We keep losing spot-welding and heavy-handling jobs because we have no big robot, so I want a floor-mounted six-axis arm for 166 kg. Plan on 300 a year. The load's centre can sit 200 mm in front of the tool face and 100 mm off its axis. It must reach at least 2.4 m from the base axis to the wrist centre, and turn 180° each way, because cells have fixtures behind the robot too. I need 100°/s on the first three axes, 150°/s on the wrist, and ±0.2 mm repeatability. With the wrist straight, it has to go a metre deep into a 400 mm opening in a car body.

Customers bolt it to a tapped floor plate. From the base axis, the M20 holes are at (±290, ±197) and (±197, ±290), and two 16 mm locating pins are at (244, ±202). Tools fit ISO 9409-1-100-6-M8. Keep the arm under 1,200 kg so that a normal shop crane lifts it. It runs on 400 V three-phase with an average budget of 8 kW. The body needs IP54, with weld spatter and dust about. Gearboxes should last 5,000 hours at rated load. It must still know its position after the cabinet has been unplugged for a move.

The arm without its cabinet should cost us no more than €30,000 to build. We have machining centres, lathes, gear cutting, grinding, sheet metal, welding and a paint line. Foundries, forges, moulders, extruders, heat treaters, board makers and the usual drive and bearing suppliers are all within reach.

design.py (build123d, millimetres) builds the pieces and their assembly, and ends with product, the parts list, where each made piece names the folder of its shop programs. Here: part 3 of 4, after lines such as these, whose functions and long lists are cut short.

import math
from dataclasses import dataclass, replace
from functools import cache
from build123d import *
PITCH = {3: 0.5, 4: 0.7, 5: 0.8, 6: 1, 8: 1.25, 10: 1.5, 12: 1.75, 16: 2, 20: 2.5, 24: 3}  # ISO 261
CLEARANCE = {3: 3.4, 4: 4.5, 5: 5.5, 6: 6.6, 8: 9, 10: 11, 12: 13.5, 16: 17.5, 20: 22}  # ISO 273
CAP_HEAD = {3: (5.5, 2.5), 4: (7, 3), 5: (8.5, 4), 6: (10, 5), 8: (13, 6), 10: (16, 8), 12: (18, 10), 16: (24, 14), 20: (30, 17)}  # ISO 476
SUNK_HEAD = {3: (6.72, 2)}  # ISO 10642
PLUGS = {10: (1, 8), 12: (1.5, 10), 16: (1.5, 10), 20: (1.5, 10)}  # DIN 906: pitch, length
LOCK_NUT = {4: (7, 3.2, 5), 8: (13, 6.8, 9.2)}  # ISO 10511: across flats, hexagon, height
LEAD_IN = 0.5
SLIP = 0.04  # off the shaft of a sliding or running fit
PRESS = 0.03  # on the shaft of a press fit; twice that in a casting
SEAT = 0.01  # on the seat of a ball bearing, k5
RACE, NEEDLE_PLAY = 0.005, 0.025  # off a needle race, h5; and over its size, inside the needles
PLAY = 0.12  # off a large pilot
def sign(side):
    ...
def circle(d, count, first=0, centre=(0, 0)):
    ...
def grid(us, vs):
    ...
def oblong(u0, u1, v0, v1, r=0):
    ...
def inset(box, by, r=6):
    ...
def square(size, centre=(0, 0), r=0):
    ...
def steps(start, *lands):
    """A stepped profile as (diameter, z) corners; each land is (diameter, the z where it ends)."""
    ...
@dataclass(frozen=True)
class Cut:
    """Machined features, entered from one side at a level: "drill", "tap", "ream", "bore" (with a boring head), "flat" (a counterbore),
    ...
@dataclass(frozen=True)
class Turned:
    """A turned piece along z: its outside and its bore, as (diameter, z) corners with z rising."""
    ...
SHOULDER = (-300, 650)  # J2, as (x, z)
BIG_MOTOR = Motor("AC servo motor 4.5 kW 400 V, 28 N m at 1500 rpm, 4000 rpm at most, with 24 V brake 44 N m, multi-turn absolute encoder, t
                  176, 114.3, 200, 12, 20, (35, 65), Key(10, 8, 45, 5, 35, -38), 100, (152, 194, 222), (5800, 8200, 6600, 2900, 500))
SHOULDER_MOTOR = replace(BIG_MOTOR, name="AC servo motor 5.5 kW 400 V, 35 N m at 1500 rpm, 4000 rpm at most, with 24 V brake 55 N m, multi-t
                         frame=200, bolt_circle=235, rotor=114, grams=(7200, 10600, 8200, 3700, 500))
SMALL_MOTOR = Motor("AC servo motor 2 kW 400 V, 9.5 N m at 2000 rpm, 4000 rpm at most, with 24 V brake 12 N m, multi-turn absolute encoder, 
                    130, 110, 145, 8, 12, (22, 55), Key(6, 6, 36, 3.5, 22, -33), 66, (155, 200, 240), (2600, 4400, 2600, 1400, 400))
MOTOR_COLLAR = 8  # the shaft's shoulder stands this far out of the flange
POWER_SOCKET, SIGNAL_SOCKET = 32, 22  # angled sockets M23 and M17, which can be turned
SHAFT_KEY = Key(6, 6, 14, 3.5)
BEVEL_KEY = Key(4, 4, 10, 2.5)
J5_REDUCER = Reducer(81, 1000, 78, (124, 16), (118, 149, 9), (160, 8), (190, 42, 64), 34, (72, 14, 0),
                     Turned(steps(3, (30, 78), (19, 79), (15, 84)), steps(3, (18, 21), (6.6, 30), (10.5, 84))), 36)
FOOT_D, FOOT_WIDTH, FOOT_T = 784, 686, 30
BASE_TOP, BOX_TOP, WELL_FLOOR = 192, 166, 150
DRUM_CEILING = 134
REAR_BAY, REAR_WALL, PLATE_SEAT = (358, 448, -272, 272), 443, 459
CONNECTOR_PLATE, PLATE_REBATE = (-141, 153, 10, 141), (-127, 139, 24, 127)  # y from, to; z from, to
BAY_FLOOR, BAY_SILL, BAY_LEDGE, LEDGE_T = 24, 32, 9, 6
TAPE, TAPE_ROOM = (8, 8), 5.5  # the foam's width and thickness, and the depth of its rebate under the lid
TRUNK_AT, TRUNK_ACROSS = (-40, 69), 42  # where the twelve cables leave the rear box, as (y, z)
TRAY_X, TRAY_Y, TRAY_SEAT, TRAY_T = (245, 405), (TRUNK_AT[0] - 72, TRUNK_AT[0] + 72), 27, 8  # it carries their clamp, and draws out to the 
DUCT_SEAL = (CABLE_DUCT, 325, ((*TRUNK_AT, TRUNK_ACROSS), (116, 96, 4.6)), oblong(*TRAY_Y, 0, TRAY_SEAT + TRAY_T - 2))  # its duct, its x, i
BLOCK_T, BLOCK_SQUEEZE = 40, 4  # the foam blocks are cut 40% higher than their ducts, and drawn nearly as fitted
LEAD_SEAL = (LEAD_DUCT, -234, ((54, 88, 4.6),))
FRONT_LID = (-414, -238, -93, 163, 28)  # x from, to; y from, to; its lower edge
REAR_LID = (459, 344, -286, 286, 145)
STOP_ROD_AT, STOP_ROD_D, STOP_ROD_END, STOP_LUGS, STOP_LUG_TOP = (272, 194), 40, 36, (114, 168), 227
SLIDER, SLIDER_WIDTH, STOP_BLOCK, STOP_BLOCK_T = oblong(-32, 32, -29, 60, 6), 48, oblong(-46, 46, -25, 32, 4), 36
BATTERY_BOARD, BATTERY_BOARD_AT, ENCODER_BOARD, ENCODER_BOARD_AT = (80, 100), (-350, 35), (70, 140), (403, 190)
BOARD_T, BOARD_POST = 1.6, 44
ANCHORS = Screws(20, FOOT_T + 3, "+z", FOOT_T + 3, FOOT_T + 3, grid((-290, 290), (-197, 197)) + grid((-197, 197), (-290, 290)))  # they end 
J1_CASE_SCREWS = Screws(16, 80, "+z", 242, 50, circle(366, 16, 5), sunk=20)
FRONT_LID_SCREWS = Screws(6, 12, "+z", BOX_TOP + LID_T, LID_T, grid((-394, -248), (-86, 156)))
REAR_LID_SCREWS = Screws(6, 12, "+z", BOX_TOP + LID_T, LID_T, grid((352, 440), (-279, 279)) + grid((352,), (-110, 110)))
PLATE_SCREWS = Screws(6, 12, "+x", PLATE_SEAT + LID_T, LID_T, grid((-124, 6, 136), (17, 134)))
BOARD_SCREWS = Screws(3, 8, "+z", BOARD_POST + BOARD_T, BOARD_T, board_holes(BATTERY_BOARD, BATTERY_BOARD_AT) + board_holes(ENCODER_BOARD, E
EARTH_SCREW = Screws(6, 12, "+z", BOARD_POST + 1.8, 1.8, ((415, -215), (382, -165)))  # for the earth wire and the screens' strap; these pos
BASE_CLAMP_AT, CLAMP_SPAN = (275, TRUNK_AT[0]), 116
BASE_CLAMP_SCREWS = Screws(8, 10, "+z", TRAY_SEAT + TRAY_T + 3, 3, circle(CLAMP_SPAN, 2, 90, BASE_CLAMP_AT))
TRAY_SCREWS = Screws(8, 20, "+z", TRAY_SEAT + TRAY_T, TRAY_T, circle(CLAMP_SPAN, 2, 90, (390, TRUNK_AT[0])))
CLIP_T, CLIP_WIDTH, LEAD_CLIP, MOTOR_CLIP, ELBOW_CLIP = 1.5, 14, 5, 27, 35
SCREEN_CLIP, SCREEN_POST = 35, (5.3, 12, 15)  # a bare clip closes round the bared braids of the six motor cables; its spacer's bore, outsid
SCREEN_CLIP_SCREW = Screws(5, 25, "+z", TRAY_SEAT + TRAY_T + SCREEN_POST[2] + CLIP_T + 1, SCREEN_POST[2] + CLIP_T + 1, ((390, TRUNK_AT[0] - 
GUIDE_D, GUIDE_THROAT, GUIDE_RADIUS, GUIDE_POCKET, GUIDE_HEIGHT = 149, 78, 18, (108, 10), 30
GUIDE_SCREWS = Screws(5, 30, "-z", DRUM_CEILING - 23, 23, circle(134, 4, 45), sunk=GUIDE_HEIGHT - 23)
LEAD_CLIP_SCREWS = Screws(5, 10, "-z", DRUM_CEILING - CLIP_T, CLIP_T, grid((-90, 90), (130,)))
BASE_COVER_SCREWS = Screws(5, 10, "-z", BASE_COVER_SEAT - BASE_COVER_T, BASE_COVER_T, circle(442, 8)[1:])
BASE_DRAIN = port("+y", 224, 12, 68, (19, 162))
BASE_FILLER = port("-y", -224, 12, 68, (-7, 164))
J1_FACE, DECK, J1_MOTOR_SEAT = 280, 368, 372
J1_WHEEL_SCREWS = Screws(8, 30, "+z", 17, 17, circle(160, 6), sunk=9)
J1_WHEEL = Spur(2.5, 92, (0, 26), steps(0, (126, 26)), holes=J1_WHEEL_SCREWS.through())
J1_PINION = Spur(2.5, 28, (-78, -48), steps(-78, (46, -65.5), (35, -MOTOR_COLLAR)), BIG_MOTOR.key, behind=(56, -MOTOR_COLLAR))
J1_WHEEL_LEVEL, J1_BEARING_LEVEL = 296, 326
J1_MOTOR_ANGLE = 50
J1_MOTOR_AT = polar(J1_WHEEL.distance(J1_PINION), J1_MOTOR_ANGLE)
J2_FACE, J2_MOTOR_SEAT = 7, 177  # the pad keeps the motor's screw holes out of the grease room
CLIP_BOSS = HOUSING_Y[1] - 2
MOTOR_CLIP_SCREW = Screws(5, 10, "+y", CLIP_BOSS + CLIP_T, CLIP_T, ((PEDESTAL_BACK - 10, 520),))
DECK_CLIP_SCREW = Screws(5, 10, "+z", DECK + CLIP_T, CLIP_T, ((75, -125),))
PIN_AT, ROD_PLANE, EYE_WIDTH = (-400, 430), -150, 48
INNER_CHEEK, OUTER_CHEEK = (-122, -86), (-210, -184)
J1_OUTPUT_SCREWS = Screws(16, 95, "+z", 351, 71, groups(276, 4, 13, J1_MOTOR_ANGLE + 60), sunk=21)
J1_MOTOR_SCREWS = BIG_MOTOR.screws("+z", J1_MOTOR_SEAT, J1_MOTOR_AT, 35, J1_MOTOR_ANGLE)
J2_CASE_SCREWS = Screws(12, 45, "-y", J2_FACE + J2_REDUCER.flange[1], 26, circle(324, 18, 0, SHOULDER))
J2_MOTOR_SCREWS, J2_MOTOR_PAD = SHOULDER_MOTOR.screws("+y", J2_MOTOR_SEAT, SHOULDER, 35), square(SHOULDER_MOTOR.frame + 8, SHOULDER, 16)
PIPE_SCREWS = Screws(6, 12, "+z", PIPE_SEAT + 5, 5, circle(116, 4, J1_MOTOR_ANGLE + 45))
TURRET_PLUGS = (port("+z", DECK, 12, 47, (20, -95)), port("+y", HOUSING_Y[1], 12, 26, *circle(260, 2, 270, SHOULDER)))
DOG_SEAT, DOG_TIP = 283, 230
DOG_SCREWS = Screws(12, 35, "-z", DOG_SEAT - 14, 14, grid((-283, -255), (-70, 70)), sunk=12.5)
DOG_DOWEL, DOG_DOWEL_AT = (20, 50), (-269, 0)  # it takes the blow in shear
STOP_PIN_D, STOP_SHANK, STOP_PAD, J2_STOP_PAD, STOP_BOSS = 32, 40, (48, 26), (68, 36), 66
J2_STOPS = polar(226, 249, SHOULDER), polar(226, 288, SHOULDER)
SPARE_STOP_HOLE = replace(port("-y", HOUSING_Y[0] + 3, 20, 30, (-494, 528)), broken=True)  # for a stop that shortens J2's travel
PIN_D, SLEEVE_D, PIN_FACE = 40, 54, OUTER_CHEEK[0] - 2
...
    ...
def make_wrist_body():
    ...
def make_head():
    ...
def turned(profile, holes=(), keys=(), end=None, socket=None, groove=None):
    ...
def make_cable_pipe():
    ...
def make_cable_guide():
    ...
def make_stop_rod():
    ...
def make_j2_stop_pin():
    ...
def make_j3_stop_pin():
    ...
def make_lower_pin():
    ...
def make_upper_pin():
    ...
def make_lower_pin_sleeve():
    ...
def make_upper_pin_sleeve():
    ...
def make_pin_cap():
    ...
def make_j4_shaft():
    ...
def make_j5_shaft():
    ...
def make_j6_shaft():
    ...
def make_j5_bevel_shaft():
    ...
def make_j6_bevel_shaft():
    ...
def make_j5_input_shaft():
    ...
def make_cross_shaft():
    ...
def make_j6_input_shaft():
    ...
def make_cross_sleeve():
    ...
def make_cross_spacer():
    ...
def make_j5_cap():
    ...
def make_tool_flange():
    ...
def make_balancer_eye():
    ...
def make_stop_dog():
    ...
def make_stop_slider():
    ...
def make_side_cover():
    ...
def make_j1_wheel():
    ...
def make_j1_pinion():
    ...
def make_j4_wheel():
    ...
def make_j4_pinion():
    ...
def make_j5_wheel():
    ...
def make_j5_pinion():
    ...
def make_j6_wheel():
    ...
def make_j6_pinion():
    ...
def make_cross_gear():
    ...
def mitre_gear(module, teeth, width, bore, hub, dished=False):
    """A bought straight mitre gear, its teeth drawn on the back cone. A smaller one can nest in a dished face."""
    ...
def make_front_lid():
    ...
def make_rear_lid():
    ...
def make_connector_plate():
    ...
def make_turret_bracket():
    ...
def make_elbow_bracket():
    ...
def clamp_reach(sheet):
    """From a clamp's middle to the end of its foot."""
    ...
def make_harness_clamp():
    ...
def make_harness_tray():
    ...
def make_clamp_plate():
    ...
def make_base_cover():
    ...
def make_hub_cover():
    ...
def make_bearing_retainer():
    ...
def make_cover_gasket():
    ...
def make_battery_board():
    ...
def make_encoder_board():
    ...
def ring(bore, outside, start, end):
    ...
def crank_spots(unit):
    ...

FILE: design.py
def pillars(unit, play=0):
    outer, wide = unit.bearing[0] / 2 - 2, unit.bearing[0] / 7
    with BuildSketch(Plane.XY.offset(unit.room[0])) as sketch:
        with PolarLocations(0, 3, unit.cranks[2] + 60):
            SlotArc(Edge.make_circle(outer - wide / 2, start_angle=-24, end_angle=24), wide + 2 * play)
    return sketch.sketch


def reducer_case(axis):
    unit, at, (link, holes), _ = REDUCERS[axis]
    (pilot, nose), (flange, start, end) = unit.body, unit.flange
    with BuildPart() as case:
        disc("z", pilot - PLAY, nose, unit.back)
        disc("z", flange, start, end)
        chamfer(case.edges().filter_by(GeomType.CIRCLE).group_by(SortBy.RADIUS)[-1], 1)
        disc("z", unit.bearing[1], 0, unit.length, mode=Mode.SUBTRACT)
        disc("z", unit.output[0] + 10, 0, unit.output[1] + 0.5, mode=Mode.SUBTRACT)
        add(ring(pilot - 3.2, pilot + 1, unit.seal_at - 1.4, unit.seal_at + 1.4), mode=Mode.SUBTRACT)
        if axis == 1:
            disc("z", 32, start, start + J1_CASE_SCREWS.sunk, circle(flange - 8, 16, -5), Mode.SUBTRACT)
        machine(*seen(holes, link, at))
    return case.part


def reducer_carrier(axis):
    unit, at, _, (link, holes) = REDUCERS[axis]
    with BuildPart() as carrier:
        disc("z", unit.output[0] - PLAY, 0, unit.output[1])
        chamfer(carrier.edges().sort_by(Axis.Z)[0], LEAD_IN)
        disc("z", unit.bearing[0] - SLIP, unit.output[1], unit.room[0])
        extrude(pillars(unit), unit.room[1] - unit.room[0])
        disc("z", unit.bearing[0] - SLIP, unit.room[1], unit.back)
        disc("z", unit.bearing[0] + 6, unit.back - 3, unit.back)
        disc("z", unit.hollow, {2: 12, 3: 12, 6: 12}.get(axis, 0), unit.length, mode=Mode.SUBTRACT)
        disc("z", unit.cranks[1], unit.output[1], unit.length, crank_spots(unit), Mode.SUBTRACT)
        if axis == 1:
            machine(Cut("seat", "-z", 0, 150, 16))  # bearing 6824
        if axis == 6:
            spun("z", ((0, 4), (12, 4), (12, 11), (13.5, 12.5), (0, 12.5)), mode=Mode.SUBTRACT)  # bearing 6802, which floats
            disc("z", unit.gears[0] + 2, unit.output[1], unit.room[0], crank_spots(unit), Mode.SUBTRACT)
            disc("z", RETAINER_D + 4, unit.length - 2, unit.length, mode=Mode.SUBTRACT)
        if axis == 5:
            disc("z", 54, 0, 1, mode=Mode.SUBTRACT)  # clear of the bevel's inner ring
        machine(*seen(holes, link, at))
    return carrier.part


def reducer_discs(axis):
    """The two cycloid discs on their three cranks, with the cranks' spur gears."""
    unit = REDUCERS[axis][0]
    (start, end), middle = unit.room, sum(unit.room) / 2
    with BuildPart() as discs:
        disc("z", unit.bearing[1] - 4, start + 0.5, middle - 0.25, ((1, 0),))
        disc("z", unit.bearing[1] - 4, middle + 0.25, end - 0.5, ((-1, 0),))
        disc("z", unit.hollow, start, end, mode=Mode.SUBTRACT)
        extrude(pillars(unit, 1.5), end - start, mode=Mode.SUBTRACT)
        disc("z", unit.cranks[1], unit.output[1], unit.length - 2 * unit.nested, crank_spots(unit))
        disc("z", *unit.gears, crank_spots(unit))
    return discs.part


def centre_gear_threads():
    return seen([J1_WHEEL_SCREWS.tapped()], Pos(0, 0, J1_WHEEL_LEVEL), REDUCERS[1][1])


def reducer_input(axis):
    unit = REDUCERS[axis][0]
    with BuildPart() as gear:
        spun("z", unit.input.corners())
        if axis == 1:
            machine(*centre_gear_threads())
        elif axis in (2, 3):
            keyway(BIG_MOTOR.key, 99, 157)
        elif axis == 4:
            keyway(J4_SHAFT_KEYS[0], 122, 146)
        elif axis == 5:
            keyway(J5_INPUT_KEY, 3, 21)
        else:
            keyway(J6_INPUT_KEY, 42, 60)
    return gear.part


def main_bearings(axis):
    unit, at = REDUCERS[axis][:2]
    return [at * Pos(0, 0, z) * ring(*unit.bearing[:2], 0, unit.bearing[2]) for z in unit.bearings_at]


def lip_seal(bore, outside, width):
    r, big = bore / 2, outside / 2
    with BuildPart() as seal:
        spun("z", ((r + 1, 0), (big, 0), (big, width), (big - 1.5, width), (big - 1.5, 2), (r + 2.4, 2), (r + 2, width - 1), (r - 0.8, width - 2)))
    return seal.part


def output_seal(axis):
    unit, at = REDUCERS[axis][:2]
    return at * Pos(0, 0, unit.body[1] + 0.5) * lip_seal(unit.output[0], max(unit.bearing[1], unit.output[0] + 10), 7)


def pilot_o_ring(axis):
    unit, at = REDUCERS[axis][:2]
    with BuildPart() as o_ring:
        Torus(unit.body[0] / 2 - 0.6, 1)
    return at * Pos(0, 0, unit.seal_at) * o_ring.part


# ---------------------------------------------------------------- bought motors
def socket_spots(motor):
    """The middles of the power and the encoder socket."""
    return Vector(motor.frame / 2 + POWER_SOCKET / 2, 0, motor.ends[0] - 30), Vector(motor.rotor / 2 + 10 + SIGNAL_SOCKET / 2, 0, motor.ends[2] - 16)


@cache
def motor_housing(motor):
    bolts, journal = circle(motor.bolt_circle, 4, 45), motor.shaft[0] + 5
    with BuildPart() as housing:
        with BuildSketch():
            Rectangle(motor.frame, motor.frame)
            with Locations(*circle(motor.bolt_circle + 40 - 2 * motor.bolt, 4, 45)):
                Circle(20, mode=Mode.SUBTRACT)
        extrude(amount=motor.ends[0])
        slab("z", square(motor.frame, r=12), 0, motor.flange)
        disc("z", motor.pilot - SLIP, -4, 0)
        disc("z", CLEARANCE[motor.bolt], 0, motor.flange, bolts, Mode.SUBTRACT)
        disc("z", motor.frame - 20, 24, motor.ends[0] - 18, mode=Mode.SUBTRACT)
        disc("z", 2 * journal, 6, motor.ends[0] - 2, mode=Mode.SUBTRACT)
        disc("z", journal + 1, -4, motor.ends[0], mode=Mode.SUBTRACT)
        with Locations(socket_spots(motor)[0]):
            Box(POWER_SOCKET, POWER_SOCKET, POWER_SOCKET)
    return housing.part


def motor_stator(motor):
    return ring(motor.rotor + 2, motor.frame - 20, 28, motor.ends[0] - 22)


def motor_bearings(motor, at):
    journal = motor.shaft[0] + 5
    return [at * Pos(0, 0, z) * ring(journal + SLIP, 2 * journal, 0, 16) for z in (6, motor.ends[0] - 18)]


@cache
def motor_rotor(motor):
    (d, length), journal = motor.shaft, motor.shaft[0] + 5
    with BuildPart() as rotor:
        spun("z", Turned(steps(-length, (d - SLIP, -MOTOR_COLLAR), (journal, 22), (journal + 8, 34), (motor.rotor, motor.ends[0] - 28), (journal + 8, motor.ends[0] - 18),
                               (journal, motor.ends[0] + 8), (motor.rotor, motor.ends[0] + 14), (16, motor.ends[1] + 10), (44, motor.ends[1] + 12))).corners())
        add(parallel_key(replace(motor.key, shaft=0, middle=0)).moved(key_place(motor.key)))
        machine(Cut("tap", "-z", -length, 8, 20))
    return rotor.part


@cache
def motor_brake(motor):
    start, end = motor.ends[:2]
    with BuildPart() as brake:
        slab("z", square(motor.frame - 16, r=motor.frame / 3), start, end)
        fillet(brake.edges().group_by(Axis.Z)[-1], 6)
        disc("z", motor.rotor + 4, start, start + 14.3, mode=Mode.SUBTRACT)
        disc("z", 20, start, end, mode=Mode.SUBTRACT)
    return brake.part


@cache
def motor_encoder(motor):
    start, end = motor.ends[1:]
    with BuildPart() as encoder:
        spun("z", ((28, start), (motor.rotor / 2 + 12, start), (motor.rotor / 2 + 12, end, 4), (0, end), (0, start + 14), (28, start + 14)))
        with Locations(socket_spots(motor)[1]):
            Box(SIGNAL_SOCKET, SIGNAL_SOCKET, SIGNAL_SOCKET)
    return encoder.part


# ---------------------------------------------------------------- other bought parts
@cache
def cap_screw(size, length):
    head, key = CAP_HEAD[size]
    with BuildPart() as screw:
        spun("z", ((0, -length), (size / 2 - 0.6, -length), (size / 2, 0.6 - length), (size / 2, 0), (head / 2, 0), (head / 2, 0.9 * size), (head / 2 - 0.09 * size, size), (0, size)))
        hexagon_socket(key, 0.45 * size, size)
    return screw.part


def countersunk_screw(size, length):
    head, key = SUNK_HEAD[size]
    with BuildPart() as screw:
        spun("z", ((0, -length), (size / 2 - 0.3, -length), (size / 2, 0.3 - length), (size / 2, (size - head) / 2), (head / 2, 0), (0, 0)))
        hexagon_socket(key, -1.1, 0)
    return screw.part


def dowel(d, length):
    return turned(Turned(((d - 2, 0), *steps(2, (d + SEAT, length - 2)), (d - 2, length))))


@cache
def cone_screw(size, length, point):
    """A set screw, from its point."""
    with BuildPart() as screw:
        spun("z", ((0, 0), (point / 2, 0), (size / 2, (size - point) / 2), (size / 2, length), (0, length)))
        hexagon_socket(size / 2, length - 3.5, length)
    return screw.part


def screws(link, row):
    return [link * place(row.side, row.level, at) * cap_screw(row.size, row.length) for at in row.points]


@cache
def lock_nut(size):
    across, body, height = LOCK_NUT[size]
    with BuildPart() as nut:
        slab("z", hexagon(across), 0, body)
        disc("z", across - 0.8, body, height)
        disc("z", size, 0, height, mode=Mode.SUBTRACT)
    return nut.part


def nuts(link, row):
    return [link * place(row.side, row.level, at) * place("-z", -row.grip) * lock_nut(row.size) for at in row.points]


@cache
def grease_plug(size):
    with BuildPart() as plug:
        disc("z", size, -PLUGS[size][1], 0)
        hexagon_socket(size / 2, -5, 0)
    return plug.part


def plugs(link, *cuts, sunk=0):
    return [link * place(cut.side, cut.at(sunk), at) * grease_plug(cut.d) for cut in cuts for at in cut.points]


def key_place(key):
    return Pos(key.floor, 0, key.middle)


@cache
def parallel_key(key):
    with BuildPart() as part:
        with BuildSketch(Plane.YZ):
            SlotOverall(key.length, key.width, rotation=90)
        extrude(amount=key.height)
    return part.part


def circlip(groove, thickness, width=2.2, lug=3.6, eye=1.7, gap=1.5):
    """DIN 471, as it sits in its groove."""
    eyes = grid(((groove + lug) / 2,), (-(gap + lug) / 2, (gap + lug) / 2))
    with BuildPart() as clip:
        disc("z", groove + 2 * width, 0, thickness)
        slab("z", oblong(0, groove / 2 + lug, -gap / 2 - lug, gap / 2 + lug, 1), 0, thickness)
        slab("z", oblong(0, groove, -gap / 2, gap / 2), 0, thickness, mode=Mode.SUBTRACT)
        disc("z", eye, 0, thickness, eyes, mode=Mode.SUBTRACT)
        disc("z", groove, 0, thickness, mode=Mode.SUBTRACT)
    return clip.part


def inner_ring(bore, outside, width):
    return ring(bore, bore + 0.32 * (outside - bore), 0, width)


def outer_ring(bore, outside, width):
    """With its balls and cage."""
    return ring(bore + 0.32 * (outside - bore) + 0.1, outside, 0, width)


def snap_ring_outer(bore, outside, width):
    d, thick, land = SNAP_RING
    with BuildPart() as part:
        add(outer_ring(bore, outside, width))
        add(ring(outside - 2, d, width - land - thick, width - land))
    return part.part


def gas_cylinder():
    (d, start, end), (stud, length) = GAS_BODY, GAS_STUD
    outside = (*steps(EYE_NECK - length, (stud, EYE_NECK), (EYE_WIDTH - 2, start)), (d - 16, start), *steps(start + 22, (d, end)))
    return turned(Turned(outside, steps(EYE_NECK - length, (0, start + 22), (GAS_BORE, end - 34), (GAS_ROD + 0.1, end))))


def gas_rod(span):
    """From the lower pin toward the pivot, which lies `span` away."""
    (stud, length), piston = GAS_STUD, round(span) - GAS_BODY[2] + 41
    return turned(Turned(steps(EYE_NECK - length, (stud, EYE_NECK), (GAS_ROD, piston), (GAS_BORE - 0.1, piston + 16))))


@cache
def buffer():
    d, high, stud, length = BUFFER
    with BuildPart() as part:
        spun("z", ((0, -length), (stud / 2, -length), (stud / 2, 0), (d / 2, 0), (d / 2, high, 4), (0, high)))
    return part.part


def stop_block():
    with BuildPart() as block:
        slab("z", STOP_BLOCK, 0, STOP_BLOCK_T)
        disc("z", STOP_ROD_D - 0.8, 0, STOP_BLOCK_T, mode=Mode.SUBTRACT)
    return block.part


def front_gasket():
    """At its free thickness; the lid squeezes it into its rebate."""
    (wide, thick), margin = TAPE, (BAY_LEDGE - TAPE[0]) / 2
    with BuildPart() as gasket:
        add(bay_rim(margin, TAPE_ROOM, thick - TAPE_ROOM))
        slab("z", bay_plan(margin + wide, 10), BAY_SILL + margin + wide, BOX_TOP + 10, mode=Mode.SUBTRACT)
    return gasket.part


def flat_gasket(axis, rebate, face):
    """The same tape, round a flat opening."""
    (wide, thick), margin, floor = TAPE, (BAY_LEDGE - TAPE[0]) / 2, face - TAPE_ROOM
    with BuildPart() as gasket:
        slab(axis, inset(rebate, margin), floor, floor + thick)
        slab(axis, inset(rebate, margin + wide), floor, floor + thick, mode=Mode.SUBTRACT)
    return gasket.part


def duct_seal(duct, x, holes, notch=()):
    """A slit foam block, larger than its duct."""
    with BuildPart() as block:
        slab("x", oblong(*(side + BLOCK_SQUEEZE * s for side, s in zip(duct, (-1, 1, -1, 1))), 16 + BLOCK_SQUEEZE), x - BLOCK_T / 2, x + BLOCK_T / 2)
        for y, z, d in holes:
            disc("x", d, x - BLOCK_T / 2, x + BLOCK_T / 2, ((y, z),), Mode.SUBTRACT)
        if notch:
            slab("x", notch, x - BLOCK_T / 2, x + BLOCK_T / 2, mode=Mode.SUBTRACT)
    return block.part


def clamp_insert(bore, width=CLAMP_WIDTH):
    """It grips the cables inside their cloth sleeve."""
    return ring(bore, SLEEVE_ACROSS + 0.4, -width / 2, width / 2)


def access_cap():
    return turned(Turned(steps(-7, (ACCESS_HOLES.d + 0.4, 0)), steps(-7, (ACCESS_HOLES.d - 5, -2.5), (0, 0))))


def clip_eye(d):
    return Vector(d / 2 + 9, 0, d / 2 + CLIP_T)


@cache
def cable_clip(d):
    eye, half = clip_eye(d), CLIP_WIDTH / 2
    with BuildPart() as clip:
        slab("z", oblong(-half, eye.X, -half, half), 0, CLIP_T)
        disc("y", d + 2 * CLIP_T - 0.2, -half, half, ((eye.X, eye.Z),))
        disc("y", d, -half, half, ((eye.X, eye.Z),), Mode.SUBTRACT)
        disc("z", CLEARANCE[5], 0, CLIP_T, mode=Mode.SUBTRACT)
    return clip.part


def socket_housing(span):
    half = span / 2
    with BuildPart() as housing:
        slab("z", oblong(-half - 5, half + 5, -22, 22, 4), 0, 5)
        slab("z", oblong(6.5 - half, half - 6.5, -21, 21, 5), 5, 29)
        slab("z", oblong(13 - half, half - 13, -17, 17, 2), 0, 29, mode=Mode.SUBTRACT)
        disc("z", CLEARANCE[SOCKET_SCREWS.size], 0, 5, grid((-half, half), (-16, 16)), Mode.SUBTRACT)
    return housing.part


def power_insert():
    """Pins, so that the live lead from the cabinet has the sockets."""
    half = POWER_INLET[1] / 2 - 13
    with BuildPart() as insert:
        slab("z", oblong(-half, half, -17, 17, 2), -8, 24)
        slab("z", oblong(6 - half, half - 6, -14, 14, 2), 12, 24, mode=Mode.SUBTRACT)
        for d, columns, rows in ((4, (-37, -22, -7), (-9, -3, 3, 9)), (2.5, (4, 10, 19, 25), (-9, -3, 3, 9)), (1.6, (34, 40), range(-10, 11, 4))):
            disc("z", d, 12, 22, grid(columns, rows))
    return insert.part


def signal_insert():
    half = SIGNAL_INLET[1] / 2 - 13
    with BuildPart() as insert:
        slab("z", oblong(-half, half, -17, 17, 2), -8, 24)
        disc("z", 2, 12, 24, grid(range(-15, 16, 6), range(-9, 10, 6)), Mode.SUBTRACT)
    return insert.part


# ---------------------------------------------------------------- places of the smaller parts
def point(link, *at):
    return (link * Pos(*at)).position


def toward(link, *direction):
    return point(link, *direction) - link.position


def clamp_place(sheet, link, side, level, at, turn):
    return link * place(side, level, at, turn) * Pos(-clamp_reach(sheet), 0, 0)

MOTORS = {  # the motor, its housing's place, its rotor's place
    1: (BIG_MOTOR, *(place("+z", J1_MOTOR_SEAT, J1_MOTOR_AT, a) for a in (J1_MOTOR_ANGLE, J1_WHEEL.meshed(J1_PINION, 0, J1_MOTOR_ANGLE)))),
    2: (SHOULDER_MOTOR, *[place("+y", J2_MOTOR_SEAT, SHOULDER)] * 2),
    3: (BIG_MOTOR, *[ELBOW * place("+y", J3_MOTOR_SEAT)] * 2),
    4: (SMALL_MOTOR, *(ELBOW * place("+x", WRIST_MOTOR_SEAT, J4_MOTOR_AT, a) for a in (0, J4_WHEEL.meshed(J4_PINION, 0, J4_MOTOR_ANGLE)))),
    5: (SMALL_MOTOR, *(ELBOW * place("+x", WRIST_MOTOR_SEAT, J5_MOTOR_AT, a) for a in (90, J5_WHEEL.meshed(J5_PINION, 0, J5_MOTOR_ANGLE)))),
    6: (SMALL_MOTOR, *(ELBOW * place("+x", WRIST_MOTOR_SEAT, J6_MOTOR_AT, a) for a in (0, J6_WHEEL.meshed(J6_PINION, 0, J6_MOTOR_ANGLE))))}
BIG, SMALL = (1, 3), (4, 5, 6)
HOUSING, ROTOR, UNIT = ({axis: row[k] for axis, row in table.items()} for table, k in ((MOTORS, 1), (MOTORS, 2), (REDUCERS, 1)))
HALF_TOOTH = 180 / SMALL_MITRE[1]
CROSS_ANGLE = CROSS_GEAR.meshed(CROSS_GEAR, 0, 180)
J2_INPUT = ROTOR[2] * Pos(0, 0, J3_FACE - J3_MOTOR_SEAT)  # the gear sits on its motor's shaft as J3's does
J5_INPUT = WRIST * place("+y", turn=180 / LARGE_MITRE[1])
CROSS = (WRIST * place("-y"), WRIST * place("-y", 0, (CROSS_SHAFT_X, 0), CROSS_ANGLE))
J6_INPUT = WRIST * place("-x", CROSS_SHAFT_X, turn=CROSS_ANGLE + HALF_TOOTH)
PIN, PIVOT = spot("y", PIN_AT, ROD_PLANE), point(ARM, spot("y", PIVOT_AT, ROD_PLANE))
EYES = (Plane(PIN, PIVOT - PIN, (0, -1, 0)).location, Plane(PIVOT, PIN - PIVOT, (0, -1, 0)).location)
PINS = (place("-y", PIN_FACE, PIN_AT), ARM * place("-y", PIVOT_FACE, PIVOT_AT))
SOCKETS = [place("+x", PLATE_SCREWS.level, at) for at, _ in INLETS]
LEAD_CLIPS = [place("-z", DRUM_CEILING, at, -90) for at in LEAD_CLIP_SCREWS.points]
MOTOR_CLIP_PLACE = place("+y", CLIP_BOSS, MOTOR_CLIP_SCREW.points[0])
SCREEN_CLIP_PLACE = place("+z", TRAY_SEAT + TRAY_T + SCREEN_POST[2], SCREEN_CLIP_SCREW.points[0], 90)
ACCESS_CAPS = [ARM * place("-y", level, at) for level, at in zip((-233, -237), ACCESS_HOLES.points)]
DECK_CLIP_PLACE = place("+z", DECK, DECK_CLIP_SCREW.points[0], 302)
ELBOW_CLIP_PLACE = ELBOW * place("+z", ELBOW_TOP, ELBOW_CLIP_SCREW.points[0], 180)
CLAMP_SEATS = ((FLOOR, "-y", FIN_FACE, FIN_CLAMP_AT, FIN_CLAMP_ANGLE), (ARM, "-y", LOWER_CLAMP[2] - CLAMP_PLATE_T, LOWER_CLAMP, 90),
               (ARM, "-y", UPPER_CLAMP[2], UPPER_CLAMP, 90), (ELBOW, "-y", ELBOW_CLAMP_FACE, ELBOW_CLAMP_AT, ELBOW_CLAMP_ANGLE), (FLOOR, "+z", TRAY_SEAT + TRAY_T, BASE_CLAMP_AT, 90))
INSERTS = [link * place(*seat) * place("+y", 0, (0, SLEEVE_ACROSS / 2)) for link, *seat in CLAMP_SEATS]
BEARINGS = {  # ISO 15 sizes, and where each one stands
    "6824": ((120, 150, 16), [Pos(0, 0, J1_BEARING_LEVEL), Pos(0, 0, J1_FACE - 16)]),
    "6911": ((55, 80, 13), [FOREARM * Pos(0, 0, J4_FRONT_BEARING_AT)]),
    "6011": ((55, 90, 18), [FOREARM * Pos(0, 0, J4_BEARING_AT)]),
    "6003": ((17, 35, 10), [FOREARM * Pos(0, 0, 1112)]),
    "6207": ((35, 72, 17), [FOREARM * Pos(0, 0, 186)]),
    "6908": ((40, 62, 12), [FOREARM * Pos(0, 0, 34), CROSS[0] * Pos(0, 0, 54)]),
    "6908NR": ((40, 62, 12), [J5_INPUT * Pos(0, 0, 34)]),
    "6802": ((15, 24, 5), [UNIT[6] * Pos(0, 0, 6)]),
    "6902": ((15, 28, 7), [shaft * Pos(0, 0, z) for shaft in CROSS for z in (28, 59)]),
    "6304": ((20, 52, 15), [J6_INPUT * Pos(0, 0, 28)])}
SCREW_ROWS = {  # the body that each row rides on, its frame and its sizes
    "J1 case screw": ("base", FLOOR, J1_CASE_SCREWS), "Front lid screw": ("base", FLOOR, FRONT_LID_SCREWS),
    "Rear lid screw": ("base", FLOOR, REAR_LID_SCREWS), "Guide screw": ("base", FLOOR, GUIDE_SCREWS), "Screen screw": ("base", FLOOR, SCREEN_CLIP_SCREW),
    "Connector plate screw": ("base", FLOOR, PLATE_SCREWS), "Board screw": ("base", FLOOR, BOARD_SCREWS), "Socket screw": ("base", FLOOR, SOCKET_SCREWS),
    "Base clamp screw": ("base", FLOOR, BASE_CLAMP_SCREWS), "J1 output screw": ("turret", FLOOR, J1_OUTPUT_SCREWS), "J1 motor screw": ("turret", FLOOR, J1_MOTOR_SCREWS),
    "Pipe screw": ("turret", FLOOR, PIPE_SCREWS), "Dog screw": ("turret", FLOOR, DOG_SCREWS), "J2 case screw": ("turret", FLOOR, J2_CASE_SCREWS),
    "J2 motor screw": ("turret", FLOOR, J2_MOTOR_SCREWS), "Turret bracket screw": ("turret", FLOOR, FIN_SCREWS), "Turret clamp screw": ("turret", FLOOR, FIN_CLAMP_SCREWS),
    "Lower cap screw": ("turret", PINS[0], CAP_SCREWS), "Upper cap screw": ("lower arm", PINS[1], CAP_SCREWS), "J2 output screw": ("lower arm", ARM, J2_OUTPUT_SCREWS),
    "J3 output screw": ("lower arm", ARM, J3_OUTPUT_SCREWS), "Lower clamp screw": ("lower arm", ARM, LOWER_CLAMP_SCREWS), "Upper clamp screw": ("lower arm", ARM, UPPER_CLAMP_SCREWS),
    "J3 case screw": ("upper arm", ELBOW, J3_CASE_SCREWS), "J3 motor screw": ("upper arm", ELBOW, J3_MOTOR_SCREWS), "Forearm screw": ("upper arm", ELBOW, FOREARM_SCREWS),
    "Wrist motor screw": ("upper arm", ELBOW, WRIST_MOTOR_SCREWS), "Elbow bracket screw": ("upper arm", ELBOW, ELBOW_BRACKET_SCREWS),
    "Elbow clamp screw": ("upper arm", ELBOW, ELBOW_CLAMP_SCREWS), "J4 case screw": ("upper arm", FOREARM, J4_CASE_SCREWS), "Collar screw": ("upper arm", FOREARM, COLLAR_SCREWS),
    "J4 output screw": ("wrist", WRIST, J4_OUTPUT_SCREWS), "J5 output screw": ("wrist", WRIST, J5_OUTPUT_SCREWS), "J5 case screw": ("head", WRIST, J5_CASE_SCREWS),
    "Cover screw": ("head", WRIST, COVER_SCREWS), "J6 case screw": ("head", WRIST, J6_CASE_SCREWS), "Flange screw": ("flange", FLANGE, FLANGE_SCREWS),
    "Base cover screw": ("base", FLOOR, BASE_COVER_SCREWS), "Earth screw": ("base", FLOOR, EARTH_SCREW), "Retainer screw": ("upper arm", FOREARM, RETAINER_SCREWS),
    "Lead clip screw": ("base", FLOOR, LEAD_CLIP_SCREWS), "Motor clip screw": ("turret", FLOOR, MOTOR_CLIP_SCREW), "Deck clip screw": ("turret", FLOOR, DECK_CLIP_SCREW),
    "Elbow clip screw": ("upper arm", ELBOW, ELBOW_CLIP_SCREW), "Hub cover screw": ("lower arm", ARM, HUB_COVER_SCREWS),
    "J2 input screw": ("J2 rotor", J2_INPUT, INPUT_GEAR_SCREW), "J3 input screw": ("J3 rotor", UNIT[3], INPUT_GEAR_SCREW),
    "J5 input screw": ("J5 input", J5_INPUT, J5_INPUT_SCREW), "J1 wheel screw": ("J1 centre gear", Pos(0, 0, J1_WHEEL_LEVEL), J1_WHEEL_SCREWS),
    "Tray screw": ("base", FLOOR, TRAY_SCREWS), "Head pad screw": ("head", WRIST, HEAD_PAD_SCREWS)}


def titled(name):
    """Screws that turn with a shaft, or clamp plastic or too little metal to keep their preload, go in with thread lock."""
    body, _, row = SCREW_ROWS[name]
    return f"{name}, thread lock" if body.endswith(("rotor", "input", "gear")) or row is GUIDE_SCREWS or row.grip < row.size and row is not EARTH_SCREW else name


def row_of(name):
    return screws(*SCREW_ROWS[name][1:])


def rings(number, half):
    size, places = BEARINGS[number]
    return [at * half(*size) for at in places]


if __name__ == "__main__":
    large_mitre, small_mitre, eye, pin_cap, clamp = mitre_gear(*LARGE_MITRE, dished=True), mitre_gear(*SMALL_MITRE), make_balancer_eye(), make_pin_cap(), make_harness_clamp()
    cross_shaft, cross_gear, cross_sleeve, cross_spacer = make_cross_shaft(), make_cross_gear(), make_cross_sleeve(), make_cross_spacer()
    assembly = Compound(children=[
        FLOOR * make_base(),  # Base-1
        *[Pos(*at, FOOT_T) * ring(21, 37, 0, 3) for at in ANCHORS.points],  # Anchor washer
        *screws(FLOOR, ANCHORS),  # Anchor bolt
        Pos(FRONT_LID[1], 0, BOX_TOP) * Rot(0, 0, 180) * make_front_lid(),  # Front lid-1
        Pos(REAR_LID[1], 0, BOX_TOP) * make_rear_lid(),  # Rear lid-1
        place("+x", PLATE_SEAT) * make_connector_plate(),  # Connector plate-1
        place("-z", DRUM_CEILING - GUIDE_HEIGHT) * make_cable_guide(),  # Cable guide-1
        Pos(0, 0, BASE_COVER_SCREWS.level) * make_base_cover(),  # Base cover-1
        SOCKETS[0] * socket_housing(POWER_INLET[1]),  # Power socket housing-1
        SOCKETS[0] * power_insert(),  # Power socket insert-1
        SOCKETS[1] * socket_housing(SIGNAL_INLET[1]),  # Signal socket housing-1
        SOCKETS[1] * signal_insert(),  # Signal socket insert-1
        *nuts(FLOOR, SOCKET_SCREWS),  # Socket nut
        FLOOR * front_gasket(),  # Front gasket-1
        FLOOR * flat_gasket("z", REAR_BAY, BOX_TOP),  # Rear gasket-1
        FLOOR * flat_gasket("x", PLATE_REBATE, PLATE_SEAT),  # Plate gasket-1
        FLOOR * duct_seal(*LEAD_SEAL),  # Lead seal-1
        FLOOR * duct_seal(*DUCT_SEAL),  # Duct seal-1
        *[Pos(*at, BOARD_POST) * ring(6.5, 10.8, 0, EARTH_SCREW.grip) for at in EARTH_SCREW.points],  # Earth washer
        SCREEN_CLIP_PLACE * ring(*SCREEN_POST[:2], -SCREEN_POST[2], 0),  # Screen post-1
        SCREEN_CLIP_PLACE * cable_clip(SCREEN_CLIP),  # Screen clip-1
        SCREEN_CLIP_PLACE * Pos(0, 0, CLIP_T) * ring(5.3, 10, 0, 1),  # Screen washer-1
        Pos(*BATTERY_BOARD_AT, BOARD_POST) * make_battery_board(),  # Battery board-1
        Pos(*ENCODER_BOARD_AT, BOARD_POST) * make_encoder_board(),  # Encoder board-1
        *[at * cable_clip(LEAD_CLIP) for at in LEAD_CLIPS],  # Lead clip
        MOTOR_CLIP_PLACE * cable_clip(MOTOR_CLIP),  # Motor clip-1
        DECK_CLIP_PLACE * cable_clip(SLEEVE_ACROSS),  # Deck clip-1
        ELBOW_CLIP_PLACE * cable_clip(ELBOW_CLIP),  # Elbow clip-1
        Pos(0, 0, TRAY_SEAT) * make_harness_tray(),  # Harness tray-1
        INSERTS[4] * clamp_insert(TRUNK_ACROSS),  # Base clamp insert-1
        place("+y", 0, STOP_ROD_AT) * make_stop_rod(),  # Stop rod-1
        place("-y", 0, STOP_ROD_AT) * make_stop_slider(),  # Stop slider-1
        *[place("-y", y + STOP_BLOCK_T / 2, STOP_ROD_AT) * stop_block() for y in (STOP_BLOCK_T / 2 - STOP_LUGS[0], STOP_LUGS[0] - STOP_BLOCK_T / 2)],  # Stop buffer
        Pos(0, 0, WELL_FLOOR - 12) * lip_seal(100, 125, 12),  # Pipe seal-1
        FLOOR * make_turret(),  # Turret-1
        FLOOR * make_cable_pipe(),  # Cable pipe-1
        FLOOR * make_stop_dog(),  # Stop dog-1
        Pos(*DOG_DOWEL_AT, DOG_SEAT - DOG_DOWEL[1] / 2) * dowel(*DOG_DOWEL),  # Dog dowel-1
        Pos(0, 0, J1_WHEEL_LEVEL) * make_j1_wheel(),  # J1 wheel-1
        ROTOR[1] * make_j1_pinion(),  # J1 pinion-1
        ROTOR[1] * Pos(0, 0, -69.5) * ring(9, 44, 0, 4),  # Large end washer-1
        Pos(0, FIN_TOE, J1_MOTOR_SEAT) * Rot(0, 0, 90) * make_turret_bracket(),  # Turret bracket-1
        ARM * make_lower_arm(),  # Lower arm-1
        ARM * place("-y", HUB_FACE) * make_hub_cover(),  # Hub cover-1
        *[at * access_cap() for at in ACCESS_CAPS],  # Access cap
        *[place("+y", 0, at) * make_j2_stop_pin() for at in J2_STOPS],  # J2 stop pin
        ARM * place("+y", 0, J3_STOP) * make_j3_stop_pin(),  # J3 stop pin-1
        *[place("+y", -22, at) * ring(STOP_SHANK - 0.8, J2_STOP_PAD[0], 0, J2_STOP_PAD[1]) for at in J2_STOPS],  # J2 stop pad
        ARM * place("+y", -62, J3_STOP) * ring(STOP_PIN_D - 0.8, STOP_PAD[0], 0, STOP_PAD[1]),  # Stop pad-1
        ARM * place("-y", LOWER_CLAMP[2], LOWER_CLAMP) * make_clamp_plate(),  # Clamp plate-1
        *[clamp_place(CLAMP_SHEET, *seat) * clamp for seat in CLAMP_SEATS],  # Harness clamp
        *[at * clamp_insert(TIGHT_SLEEVE_ACROSS) for at in (*INSERTS[::3], *INSERTS[1:3])],  # Clamp insert
        DECK_CLIP_PLACE * Pos(clip_eye(SLEEVE_ACROSS)) * place("+y") * clamp_insert(TIGHT_SLEEVE_ACROSS, CLIP_WIDTH),  # Clip insert-1
        *nuts(FLOOR, FIN_CLAMP_SCREWS),  # Clamp nut
        *nuts(ELBOW, ELBOW_CLAMP_SCREWS),  # Clamp nut
        ARM * place("-y", GUIDE_FACE, GUIDE_AT) * buffer(),  # Buffer-1
        EYES[1] * Rot(0, 90, 0) * gas_cylinder(),  # Balancer cylinder-1
        EYES[0] * Rot(0, 90, 0) * gas_rod((PIVOT - PIN).length),  # Balancer rod-1
        *[at * eye for at in EYES],  # Balancer eye
        *[at * ring(48.1, EYE_BORE, -20, 20) for at in EYES],  # Eye bearing outer
        *[at * turned(Turned(steps(-EYE_RING / 2, (56, -20.1), (48, 20.1), (56, EYE_RING / 2)), steps(-EYE_RING / 2, (PIN_D, EYE_RING / 2)))) for at in EYES],  # Eye bearing inner
        PINS[0] * make_lower_pin(),  # Lower pin-1
        place("+y", OUTER_CHEEK[1], PIN_AT) * ring(SLEEVE_D, 84, 0, 8),  # Eye shield-1
        PINS[1] * make_upper_pin(),  # Upper pin-1
        PINS[0] * make_lower_pin_sleeve(),  # Lower pin sleeve-1
        PINS[1] * make_upper_pin_sleeve(),  # Upper pin sleeve-1
        *[at * pin_cap for at in PINS],  # Pin cap
        ELBOW * make_elbow_housing(),  # Elbow housing-1
        ELBOW * Pos(0, ELBOW_BRACKET_TOE, ELBOW_TOP) * Rot(0, 0, -90) * make_elbow_bracket(),  # Elbow bracket-1
        FOREARM * make_forearm(),  # Forearm-1
        *[ELBOW * place("+x", FOREARM_SCREWS.level, at) * ring(*FOREARM_WASHER[:2], 0, FOREARM_WASHER[2]) for at in FOREARM_SCREWS.points],  # Forearm washer
        FOREARM * make_collar(),  # Collar-1
        FOREARM * Pos(0, 0, 210) * lip_seal(120, 140, 10),  # Collar seal-1
        FOREARM * make_j4_shaft(),  # J4 shaft-1
        FOREARM * make_j5_shaft(),  # J5 shaft-1
        FOREARM * make_j6_shaft(),  # J6 shaft-1
        FOREARM * make_j4_wheel(),  # J4 wheel-1
        FOREARM * make_j5_wheel(),  # J5 wheel-1
        FOREARM * make_j6_wheel(),  # J6 wheel-1
        ROTOR[4] * make_j4_pinion(),  # J4 pinion-1
        ROTOR[5] * make_j5_pinion(),  # J5 pinion-1
        ROTOR[6] * make_j6_pinion(),  # J6 pinion-1
        *[ROTOR[n] * Pos(0, 0, END_WASHER_AT - 4) * ring(9, 30, 0, 4) for n in SMALL],  # End washer
        *[ROTOR[n] * place("-z", -MOTORS[n][0].shaft[1] - 4.5) * cap_screw(8, 20) for n in (1, *SMALL)],  # Pinion screw, thread lock
        J5_INPUT * key_place(J5_INPUT_KEY) * parallel_key(SHAFT_KEY),  # Shaft key-1
        *[FOREARM * key_place(key) * parallel_key(SHAFT_KEY) for key in (*J4_SHAFT_KEYS, J5_SHAFT_KEY, J6_SHAFT_KEY)],  # Shaft key
        FOREARM * place("-z", J4_SEAL_AT) * lip_seal(70, 90, 10),  # J4 input seal-1
        *[FOREARM * Pos(*at, FOREARM_END) * ring(5.5, 18, 0, 2) for at in RETAINER_SCREWS.points],  # Retainer washer
        FOREARM * Pos(0, 0, 1044) * ring(40 + NEEDLE_PLAY, 47 + 2 * PRESS, 0, 16),  # Needle bearing HK4016-1
        FOREARM * Pos(0, 0, 1065.5) * ring(20 + NEEDLE_PLAY, 26 + 2 * PRESS, 0, 16),  # Needle bearing HK2016-1
        FOREARM * Pos(0, 0, 1082) * ring(20, 35, 0, 4),  # Thrust bearing-1
        WRIST * make_wrist_body(),  # Wrist body-1
        FOREARM * make_j5_bevel_shaft(),  # J5 bevel shaft-1
        FOREARM * make_j6_bevel_shaft(),  # J6 bevel shaft-1
        FOREARM * Pos(0, 0, 33) * ring(15 + NEEDLE_PLAY, 21 + PRESS, 0, 12),  # Needle bearing HK1512-1
        FOREARM * Pos(0, 0, 226) * ring(15 + NEEDLE_PLAY, 21 + PRESS, 0, 16),  # Needle bearing HK1516-1
        FOREARM * Pos(0, 0, 28) * ring(15, 28, 0, 4),  # Bevel thrust bearing-1
        FOREARM * Pos(0, 0, J5_SPLINES.shaft[1]) * ring(BEVEL_WASHER[0] + SLIP, BEVEL_WASHER[1], 0, BEVEL_WASHER[2]),  # Bevel washer-1
        FOREARM * Pos(0, 0, CIRCLIP_AT) * circlip(CIRCLIP_GROOVE.d, CIRCLIP_T),  # Bevel circlip-1
        *[at * Pos(0, 0, SMALL_MITRE[4][1]) * ring(12.1, 19, 0, 0.5) for at in (FOREARM, *CROSS)],  # Mitre shim
        J6_INPUT * Pos(0, 0, SMALL_MITRE[4][1]) * ring(12.1, 26, 0, 0.5),  # Wide mitre shim-1
        FOREARM * Pos(0, 0, 185.5) * ring(63, 71.8, 0, 0.5),  # Bevel shim-1
        *[at * ring(35, 52, 0, 8) for at in (FOREARM * Pos(0, 0, LOCKNUT_THREAD[2]), place("+y", INNER_CHEEK[1], PIN_AT))],  # Locknut
        J5_INPUT * make_j5_input_shaft(),  # J5 input shaft-1
        J6_INPUT * make_j6_input_shaft(),  # J6 input shaft-1
        *[at * large_mitre for at in (FOREARM, J5_INPUT)],  # Large mitre gear
        *[at * small_mitre for at in (FOREARM, *CROSS, J6_INPUT)],  # Small mitre gear
        *[at * key_place(LARGE_MITRE_KEY) * parallel_key(BEVEL_KEY) for at in (FOREARM, J5_INPUT)],  # Bevel key
        *[at * key_place(SMALL_MITRE_KEY) * parallel_key(BEVEL_KEY) for at in (FOREARM, *CROSS, J6_INPUT)],  # Bevel key
        *[at * key_place(key) * parallel_key(BEVEL_KEY) for at, key in zip((*CROSS, J6_INPUT), (CROSS_KEY, CROSS_KEY, J6_INPUT_KEY))],  # Bevel key
        *[at * cross_shaft for at in CROSS],  # Cross shaft
        *[at * cross_sleeve for at in CROSS],  # Cross sleeve

        *[WRIST * place(cut.side, sign(cut.side) * SLEEVE_SCREW_TIP, *cut.points) * cone_screw(*SLEEVE_SCREW) for cut in SLEEVE_THREADS],  # Sleeve screw, thread lock
        *[at * cross_spacer for at in CROSS],  # Cross spacer
        *[at * cross_gear for at in CROSS],  # Cross gear
        CROSS[0] * Pos(0, 0, -NEAR_CHEEK[1]) * lip_seal(CROSS_LAND, 62, 7),  # Cheek seal-1
        WRIST * place("-x", J6_BEARING_FACE) * make_bearing_retainer(),  # Bearing retainer-1
        *[WRIST * place("-x", BEVEL_RETAINER_SCREWS.level, at) * countersunk_screw(3, 8) for at in BEVEL_RETAINER_SCREWS.points],  # Bearing retainer screw, thread lock
        WRIST * make_head(),  # Head-1
        WRIST * place("+y") * make_j5_cap(),  # J5 cap-1
        WRIST * place("-y", NEAR_CHEEK[0]) * make_cover_gasket(),  # Cover gasket-1
        WRIST * make_side_cover(),  # Side cover-1
        FLANGE * make_tool_flange(),  # Tool flange-1
        *[FLANGE * Pos(*at, CARRIER_DOWELS.at(CARRIER_DOWELS.depth)) * dowel(*FLANGE_DOWEL) for at in FLANGE_DOWELS.points],  # Flange dowel
        *plugs(FLOOR, *TURRET_PLUGS),  # Grease plug
        *plugs(ELBOW, *ELBOW_PLUGS[1:]),  # Grease plug
        *plugs(FLOOR, BASE_DRAIN),  # Grease plug
        *plugs(ELBOW, ELBOW_DRAIN, sunk=4),  # Grease plug
        *plugs(FLOOR, BASE_FILLER),  # Grease plug
        *plugs(FOREARM, *FOREARM_PLUGS, sunk=2),  # Wrist plug
        *plugs(WRIST * place("+y"), J5_CAP_PLUGS),  # Wrist plug
        *plugs(WRIST, HEAD_PLUGS, sunk=3),  # Wrist plug
        *plugs(WRIST, *BEVEL_PLUGS),  # Wrist plug
        *plugs(WRIST, *WRIST_PLUGS, sunk=2),  # Wrist plug
        *plugs(ELBOW, ELBOW_PLUGS[0]),  # Filler plug
        *plugs(WRIST, COVER_PLUGS),  # Cover plug
        *plugs(FLOOR, SPARE_STOP_HOLE),  # Blanking plug
        UNIT[1] * reducer_case(1),  # J1 reducer case-1
        UNIT[1] * reducer_carrier(1),  # J1 reducer carrier-1
        UNIT[1] * reducer_discs(1),  # J1 cycloid discs-1
        UNIT[1] * reducer_input(1),  # J1 input gear-1
        *main_bearings(1),  # J1 main bearing
        output_seal(1),  # J1 output seal-1
        pilot_o_ring(1),  # J1 O-ring-1
        UNIT[2] * reducer_case(2),  # J2 reducer case-1
        UNIT[2] * reducer_carrier(2),  # J2 reducer carrier-1
        UNIT[2] * reducer_discs(2),  # J2 cycloid discs-1
        J2_INPUT * reducer_input(2),  # J2 input gear-1
        *main_bearings(2),  # J2 main bearing
        output_seal(2),  # J2 output seal-1
        pilot_o_ring(2),  # J2 O-ring-1
        UNIT[3] * reducer_case(3),  # J3 reducer case-1
        UNIT[3] * reducer_carrier(3),  # J3 reducer carrier-1
        UNIT[3] * reducer_discs(3),  # J3 cycloid discs-1
        UNIT[3] * reducer_input(3),  # J3 input gear-1
        *main_bearings(3),  # J3 main bearing
        output_seal(3),  # J3 output seal-1
        pilot_o_ring(3),  # J3 O-ring-1
        UNIT[4] * reducer_case(4),  # J4 reducer case-1
        UNIT[4] * reducer_carrier(4),  # J4 reducer carrier-1
        UNIT[4] * reducer_discs(4),  # J4 cycloid discs-1
        UNIT[4] * reducer_input(4),  # J4 input gear-1
        *main_bearings(4),  # J4 main bearing
        output_seal(4),  # J4 output seal-1
        pilot_o_ring(4),  # J4 O-ring-1
        UNIT[5] * reducer_case(5),  # J5 reducer case-1
        UNIT[5] * reducer_carrier(5),  # J5 reducer carrier-1
        UNIT[5] * reducer_discs(5),  # J5 cycloid discs-1
        J5_INPUT * Pos(0, 0, J5_FACE) * reducer_input(5),  # J5 input gear-1
        UNIT[5] * ring(15 + SLIP, 24, J5_REDUCER.length + 1, J5_REDUCER.length + 6),  # J5 input bearing-1
        *main_bearings(5),  # J5 main bearing
        output_seal(5),  # J5 output seal-1
        pilot_o_ring(5),  # J5 O-ring-1
        UNIT[6] * reducer_case(6),  # J6 reducer case-1
        UNIT[6] * reducer_carrier(6),  # J6 reducer carrier-1
        UNIT[6] * reducer_discs(6),  # J6 cycloid discs-1
        J6_INPUT * place("-z", CROSS_SHAFT_X - J6_FACE) * reducer_input(6),  # J6 input gear-1
        *main_bearings(6),  # J6 main bearing
        output_seal(6),  # J6 output seal-1
        pilot_o_ring(6),  # J6 O-ring-1
        *[HOUSING[n] * motor_housing(BIG_MOTOR) for n in BIG],  # Large motor housing
        *[HOUSING[n] * motor_stator(BIG_MOTOR) for n in BIG],  # Large motor stator
        *[ROTOR[n] * motor_rotor(BIG_MOTOR) for n in BIG],  # Large motor rotor
        *[HOUSING[n] * motor_brake(BIG_MOTOR) for n in BIG],  # Large motor brake
        *[HOUSING[n] * motor_encoder(BIG_MOTOR) for n in BIG],  # Large motor encoder
        *[bearing for n in BIG for bearing in motor_bearings(BIG_MOTOR, HOUSING[n])],  # Large motor bearing
        HOUSING[2] * motor_housing(SHOULDER_MOTOR),  # Shoulder motor housing-1
        HOUSING[2] * motor_stator(SHOULDER_MOTOR),  # Shoulder motor stator-1
        ROTOR[2] * motor_rotor(SHOULDER_MOTOR),  # Shoulder motor rotor-1
        HOUSING[2] * motor_brake(SHOULDER_MOTOR),  # Shoulder motor brake-1
        HOUSING[2] * motor_encoder(SHOULDER_MOTOR),  # Shoulder motor encoder-1
        *motor_bearings(SHOULDER_MOTOR, HOUSING[2]),  # Shoulder motor bearing
        *[HOUSING[n] * motor_housing(SMALL_MOTOR) for n in SMALL],  # Small motor housing
        *[HOUSING[n] * motor_stator(SMALL_MOTOR) for n in SMALL],  # Small motor stator
        *[ROTOR[n] * motor_rotor(SMALL_MOTOR) for n in SMALL],  # Small motor rotor
        *[HOUSING[n] * motor_brake(SMALL_MOTOR) for n in SMALL],  # Small motor brake
        *[HOUSING[n] * motor_encoder(SMALL_MOTOR) for n in SMALL],  # Small motor encoder
        *[bearing for n in SMALL for bearing in motor_bearings(SMALL_MOTOR, HOUSING[n])],  # Small motor bearing
        *rings("6824", inner_ring),  # Bearing 6824 inner
        *rings("6824", outer_ring),  # Bearing 6824 outer
        *rings("6911", inner_ring),  # Bearing 6911 inner
        *rings("6911", outer_ring),  # Bearing 6911 outer
        *rings("6011", inner_ring),  # Bearing 6011 inner
        *rings("6011", outer_ring),  # Bearing 6011 outer
        *rings("6003", inner_ring),  # Bearing 6003 inner
        *rings("6003", outer_ring),  # Bearing 6003 outer
        *rings("6207", inner_ring),  # Bearing 6207 inner
        *rings("6207", outer_ring),  # Bearing 6207 outer
        *rings("6908", inner_ring),  # Bearing 6908 inner
        *rings("6908", outer_ring),  # Bearing 6908 outer
        *rings("6908NR", inner_ring),  # Bearing 6908NR inner
        *rings("6908NR", snap_ring_outer),  # Bearing 6908NR outer
        *rings("6802", inner_ring),  # Bearing 6802 inner
        *rings("6802", outer_ring),  # Bearing 6802 outer
        *rings("6902", inner_ring),  # Bearing 6902 inner
        *rings("6902", outer_ring),  # Bearing 6902 outer
        *rings("6304", inner_ring),  # Bearing 6304 inner
        *rings("6304", outer_ring),  # Bearing 6304 outer
        *row_of("J1 case screw"),  # J1 case screw
        *row_of("Front lid screw"),  # Front lid screw, thread lock
        *row_of("Connector plate screw"),  # Connector plate screw, thread lock
        *row_of("Rear lid screw"),  # Rear lid screw, thread lock
        *row_of("Guide screw"),  # Guide screw, thread lock
        *row_of("Screen screw"),  # Screen screw
        *row_of("Board screw"),  # Board screw, thread lock
        *row_of("Socket screw"),  # Socket screw
        *row_of("Base clamp screw"),  # Base clamp screw, thread lock
        *row_of("Base cover screw"),  # Base cover screw, thread lock
        *row_of("Earth screw"),  # Earth screw
        *row_of("Retainer screw"),  # Retainer screw, thread lock
        *row_of("J1 output screw"),  # J1 output screw
        *row_of("J1 motor screw"),  # J1 motor screw
        *row_of("Pipe screw"),  # Pipe screw, thread lock
        *row_of("Dog screw"),  # Dog screw
        *row_of("J2 case screw"),  # J2 case screw
        *row_of("J2 motor screw"),  # J2 motor screw
        *row_of("Turret bracket screw"),  # Turret bracket screw, thread lock
        *row_of("Turret clamp screw"),  # Turret clamp screw
        *row_of("Lower cap screw"),  # Lower cap screw, thread lock
        *row_of("Upper cap screw"),  # Upper cap screw, thread lock
        *row_of("J2 output screw"),  # J2 output screw
        *row_of("J3 output screw"),  # J3 output screw
        *row_of("Lower clamp screw"),  # Lower clamp screw, thread lock
        *row_of("Upper clamp screw"),  # Upper clamp screw, thread lock
        *row_of("J3 case screw"),  # J3 case screw
        *row_of("J3 motor screw"),  # J3 motor screw
        *row_of("Forearm screw"),  # Forearm screw
        *row_of("Wrist motor screw"),  # Wrist motor screw
        *row_of("Elbow bracket screw"),  # Elbow bracket screw, thread lock
        *row_of("Elbow clamp screw"),  # Elbow clamp screw
        *row_of("J4 case screw"),  # J4 case screw
        *row_of("Collar screw"),  # Collar screw
        *row_of("J4 output screw"),  # J4 output screw
        *row_of("J5 output screw"),  # J5 output screw
        *row_of("J5 case screw"),  # J5 case screw
        *row_of("Cover screw"),  # Cover screw
        *row_of("J6 case screw"),  # J6 case screw
        *row_of("Flange screw"),  # Flange screw, thread lock
        *row_of("Lead clip screw"),  # Lead clip screw, thread lock
        *row_of("Motor clip screw"),  # Motor clip screw, thread lock
        *row_of("Deck clip screw"),  # Deck clip screw, thread lock
        *row_of("Elbow clip screw"),  # Elbow clip screw, thread lock
        *row_of("Hub cover screw"),  # Hub cover screw, thread lock
        *row_of("J2 input screw"),  # J2 input screw, thread lock
        *row_of("J3 input screw"),  # J3 input screw, thread lock
        *row_of("J5 input screw"),  # J5 input screw, thread lock
        *row_of("J1 wheel screw"),  # J1 wheel screw, thread lock
        *row_of("Tray screw"),  # Tray screw
        *row_of("Head pad screw"),  # Head pad screw, thread lock
    ])

    # ------------------------------------------------------------ what each piece is
    CREAM, BLACK = "#f1edd0 paint", "black paint"
    MADE = {
        ("cast iron", CREAM): ["Collar"],
        ("ductile iron", CREAM): ["Base", "Turret", "Lower arm", "Elbow housing", "Wrist body", "Head"],
        ("aluminium A356", CREAM): ["Forearm"],
        ("aluminium 6061-T6", CREAM): ["Side cover", "J5 cap"],
        ("mild steel S235", CREAM): ["Front lid", "Rear lid", "Connector plate", "Base cover", "Turret bracket", "Hub cover"],
        ("mild steel S235", BLACK): ["Harness clamp", "Harness tray", "Clamp plate", "Elbow bracket"],
        ("steel C45", "blackened steel"): ["Cable pipe", "Stop dog", "Stop slider", "Pin cap", "Balancer eye", "Tool flange"],
        ("alloy steel 42CrMo4", CREAM): ["Stop rod", "J2 stop pin", "J3 stop pin"],
        ("steel C45", "steel"): ["Cross sleeve", "Cross spacer"],
        ("mild steel S235", "steel"): ["Bearing retainer"],
        ("steel C45", "zinc steel"): ["Lower pin sleeve", "Upper pin sleeve"],
        ("alloy steel 42CrMo4", "blackened steel"): ["Lower pin", "Upper pin"],
        ("alloy steel 42CrMo4", "steel"): ["J4 shaft", "J5 bevel shaft", "J5 input shaft", "J6 input shaft", "Cross shaft"],
        ("case-hardening steel 16MnCr5", "steel"): [*(f"J{n} {gear}" for n in (1, *SMALL) for gear in ("wheel", "pinion")), "Cross gear", "J5 shaft", "J6 shaft", "J6 bevel shaft"],
        ("rubber NBR", "black rubber"): ["Cover gasket"],
        ("acetal (POM)", "black plastic"): ["Cable guide"],
        ("FR4", "green plastic"): ["Battery board", "Encoder board"]}
    pieces = {name: {"folder": name.lower().replace(" ", "_"), "material": material, "finish": finish} for (material, finish), names in MADE.items() for name in names}

    def bought(name, material="steel", finish="steel", **more):
        return {"bought": name, "material": material, "finish": finish, **more}

    def thread(male, d, start, end, pitch=None):
        return {"male": male, "d": d, "pitch": pitch or PITCH[d], "from": [0, 0, start], "to": [0, 0, end]}

    def tapped(cuts):
        return [{"male": False, "d": c.d, "pitch": PITCH[c.d], "from": spot(c.side, at, c.level), "to": spot(c.side, at, c.at(c.depth))} for c in cuts if c.kind == "tap" for at in c.points]

    for n, (unit, at, _, (link, holes)) in REDUCERS.items():
        name = f"cycloidal reducer {unit.rated} N m, ratio {unit.ratio}, with angular-contact main bearings"
        pieces |= {f"J{n} reducer case": bought(name, finish=CREAM if n in (1, 5, 6) else "blackened steel"),
                   f"J{n} reducer carrier": bought(name, finish="blackened steel", threads=tapped(seen(holes, link, at))),
                   **{f"J{n} {part}": bought(name) for part in ("cycloid discs", "input gear", "main bearing")},
                   **{f"J{n} {part}": bought(name, "rubber FKM", "black rubber") for part in ("output seal", "O-ring")}}
    for size, motor in (("Large", BIG_MOTOR), ("Shoulder", SHOULDER_MOTOR), ("Small", SMALL_MOTOR)):
        looks = {"housing": ("aluminium", BLACK), "stator": ("steel", "copper"), "rotor": ("steel", "steel"), "brake": ("steel", BLACK), "encoder": ("aluminium", BLACK)}
        pieces |= {f"{size} motor {part}": bought(motor.name, *look, grams=grams) for (part, look), grams in zip(looks.items(), motor.grams)}
        pieces[f"{size} motor bearing"] = bought(motor.name)
        pieces[f"{size} motor rotor"]["threads"] = [thread(False, 8, -motor.shaft[1], 20 - motor.shaft[1])]
    for number, (size, _) in BEARINGS.items():
        seals = " open" if number == "6824" else "-2RS"  # J1's grease runs through the centre gear's bearings, from the base to the deck
        bearing = {"bought": f"BEARING {number}"} if number in ("6003", "6802", "6902") else bought("ball bearing {}{} C3, {} x {} x {}".format(number, seals, *size))
        pieces |= {f"Bearing {number} {half}": bearing for half in ("inner", "outer")}
    pieces |= {titled(name): {"bought": f"ISO4762 M{row.size}x{row.length}"} for name, (_, _, row) in SCREW_ROWS.items()}
    for name in ("J1 case", "J1 output", "J3 output", "J4 output", "J5 case", "J6 case", "Forearm", "Collar", "Cover", "Front lid", "Rear lid", "Connector plate", "Hub cover"):
        pieces[titled(f"{name} screw")]["finish"] = CREAM  # their heads are painted once the arm is put together
    pieces["J5 input bearing"] = pieces["J5 main bearing"]
    for name, (d, pitch, start, end) in (("J5 bevel shaft", LOCKNUT_THREAD), ("Lower pin", LOWER_PIN_THREAD)):
        pieces[name]["threads"] = [thread(True, d, start, end, pitch)]
    pieces["J1 input gear"]["threads"] = tapped(centre_gear_threads())
    GAS_SPRING, STUD = "nitrogen gas spring with charging valve, {} kN extended, {} kN at 260, rod 50, stroke 300".format(*GAS_FORCE), [thread(True, GAS_STUD[0], EYE_NECK, EYE_NECK - GAS_STUD[1])]
    CONNECTORS = {"Power": "heavy-duty bulkhead connector size 24 B with flange gasket, male crimp modules 12 x 40 A, 16 x 16 A, 12 x 10 A + PE, 500 V",
                  "Signal": "heavy-duty bulkhead connector size 6 B with flange gasket, female crimp insert 24 + PE, 10 A 250 V"}
    pieces |= {
        "Anchor bolt": bought("anchor bolt M20, grade 12.9", finish="blackened steel", hosted=True, threads=[thread(True, ANCHORS.size, -10, -ANCHORS.length)]),
        "Bevel thrust bearing": bought("needle thrust bearing AXK 1528 with washers"), **{name: bought(f"shim ring 12 x {d} x 0.5, chosen for the mesh") for name, d in (("Mitre shim", 19), ("Wide mitre shim", 26))},
        "Bevel washer": bought("bronze thrust washer {} x {} x {}, chosen for the end play".format(*BEVEL_WASHER), "phosphor bronze", "bronze"),
        "Bevel circlip": bought("circlip DIN 471 15 x 1", "spring steel", "blackened steel", flexible=True),
        "Sleeve screw, thread lock": bought("cone-point set screw ISO 4027 M{} x {}".format(*SLEEVE_SCREW), finish="blackened steel", threads=[thread(True, SLEEVE_SCREW[0], SLEEVE_SCREW[1], 2)]),
        "Dog dowel": bought("hardened dowel pin ISO 8734 {} m6 x {}".format(*DOG_DOWEL)), "Flange dowel": bought("hardened dowel pin ISO 8734 {} m6 x {}".format(*FLANGE_DOWEL)),
        "Forearm washer": bought("hardened washer DIN 7349 {} x {} x {}".format(*FOREARM_WASHER), finish=CREAM), "Eye shield": bought("felt dust ring 54 x 84 x 8", "felt", "grey plastic"),
        "Access cap": bought("rubber-coated end cap 28 x 7", "rubber NBR", CREAM), "Cheek seal": bought("shaft seal DIN 3760 50 x 62 x 7", "rubber FKM", "black rubber"),
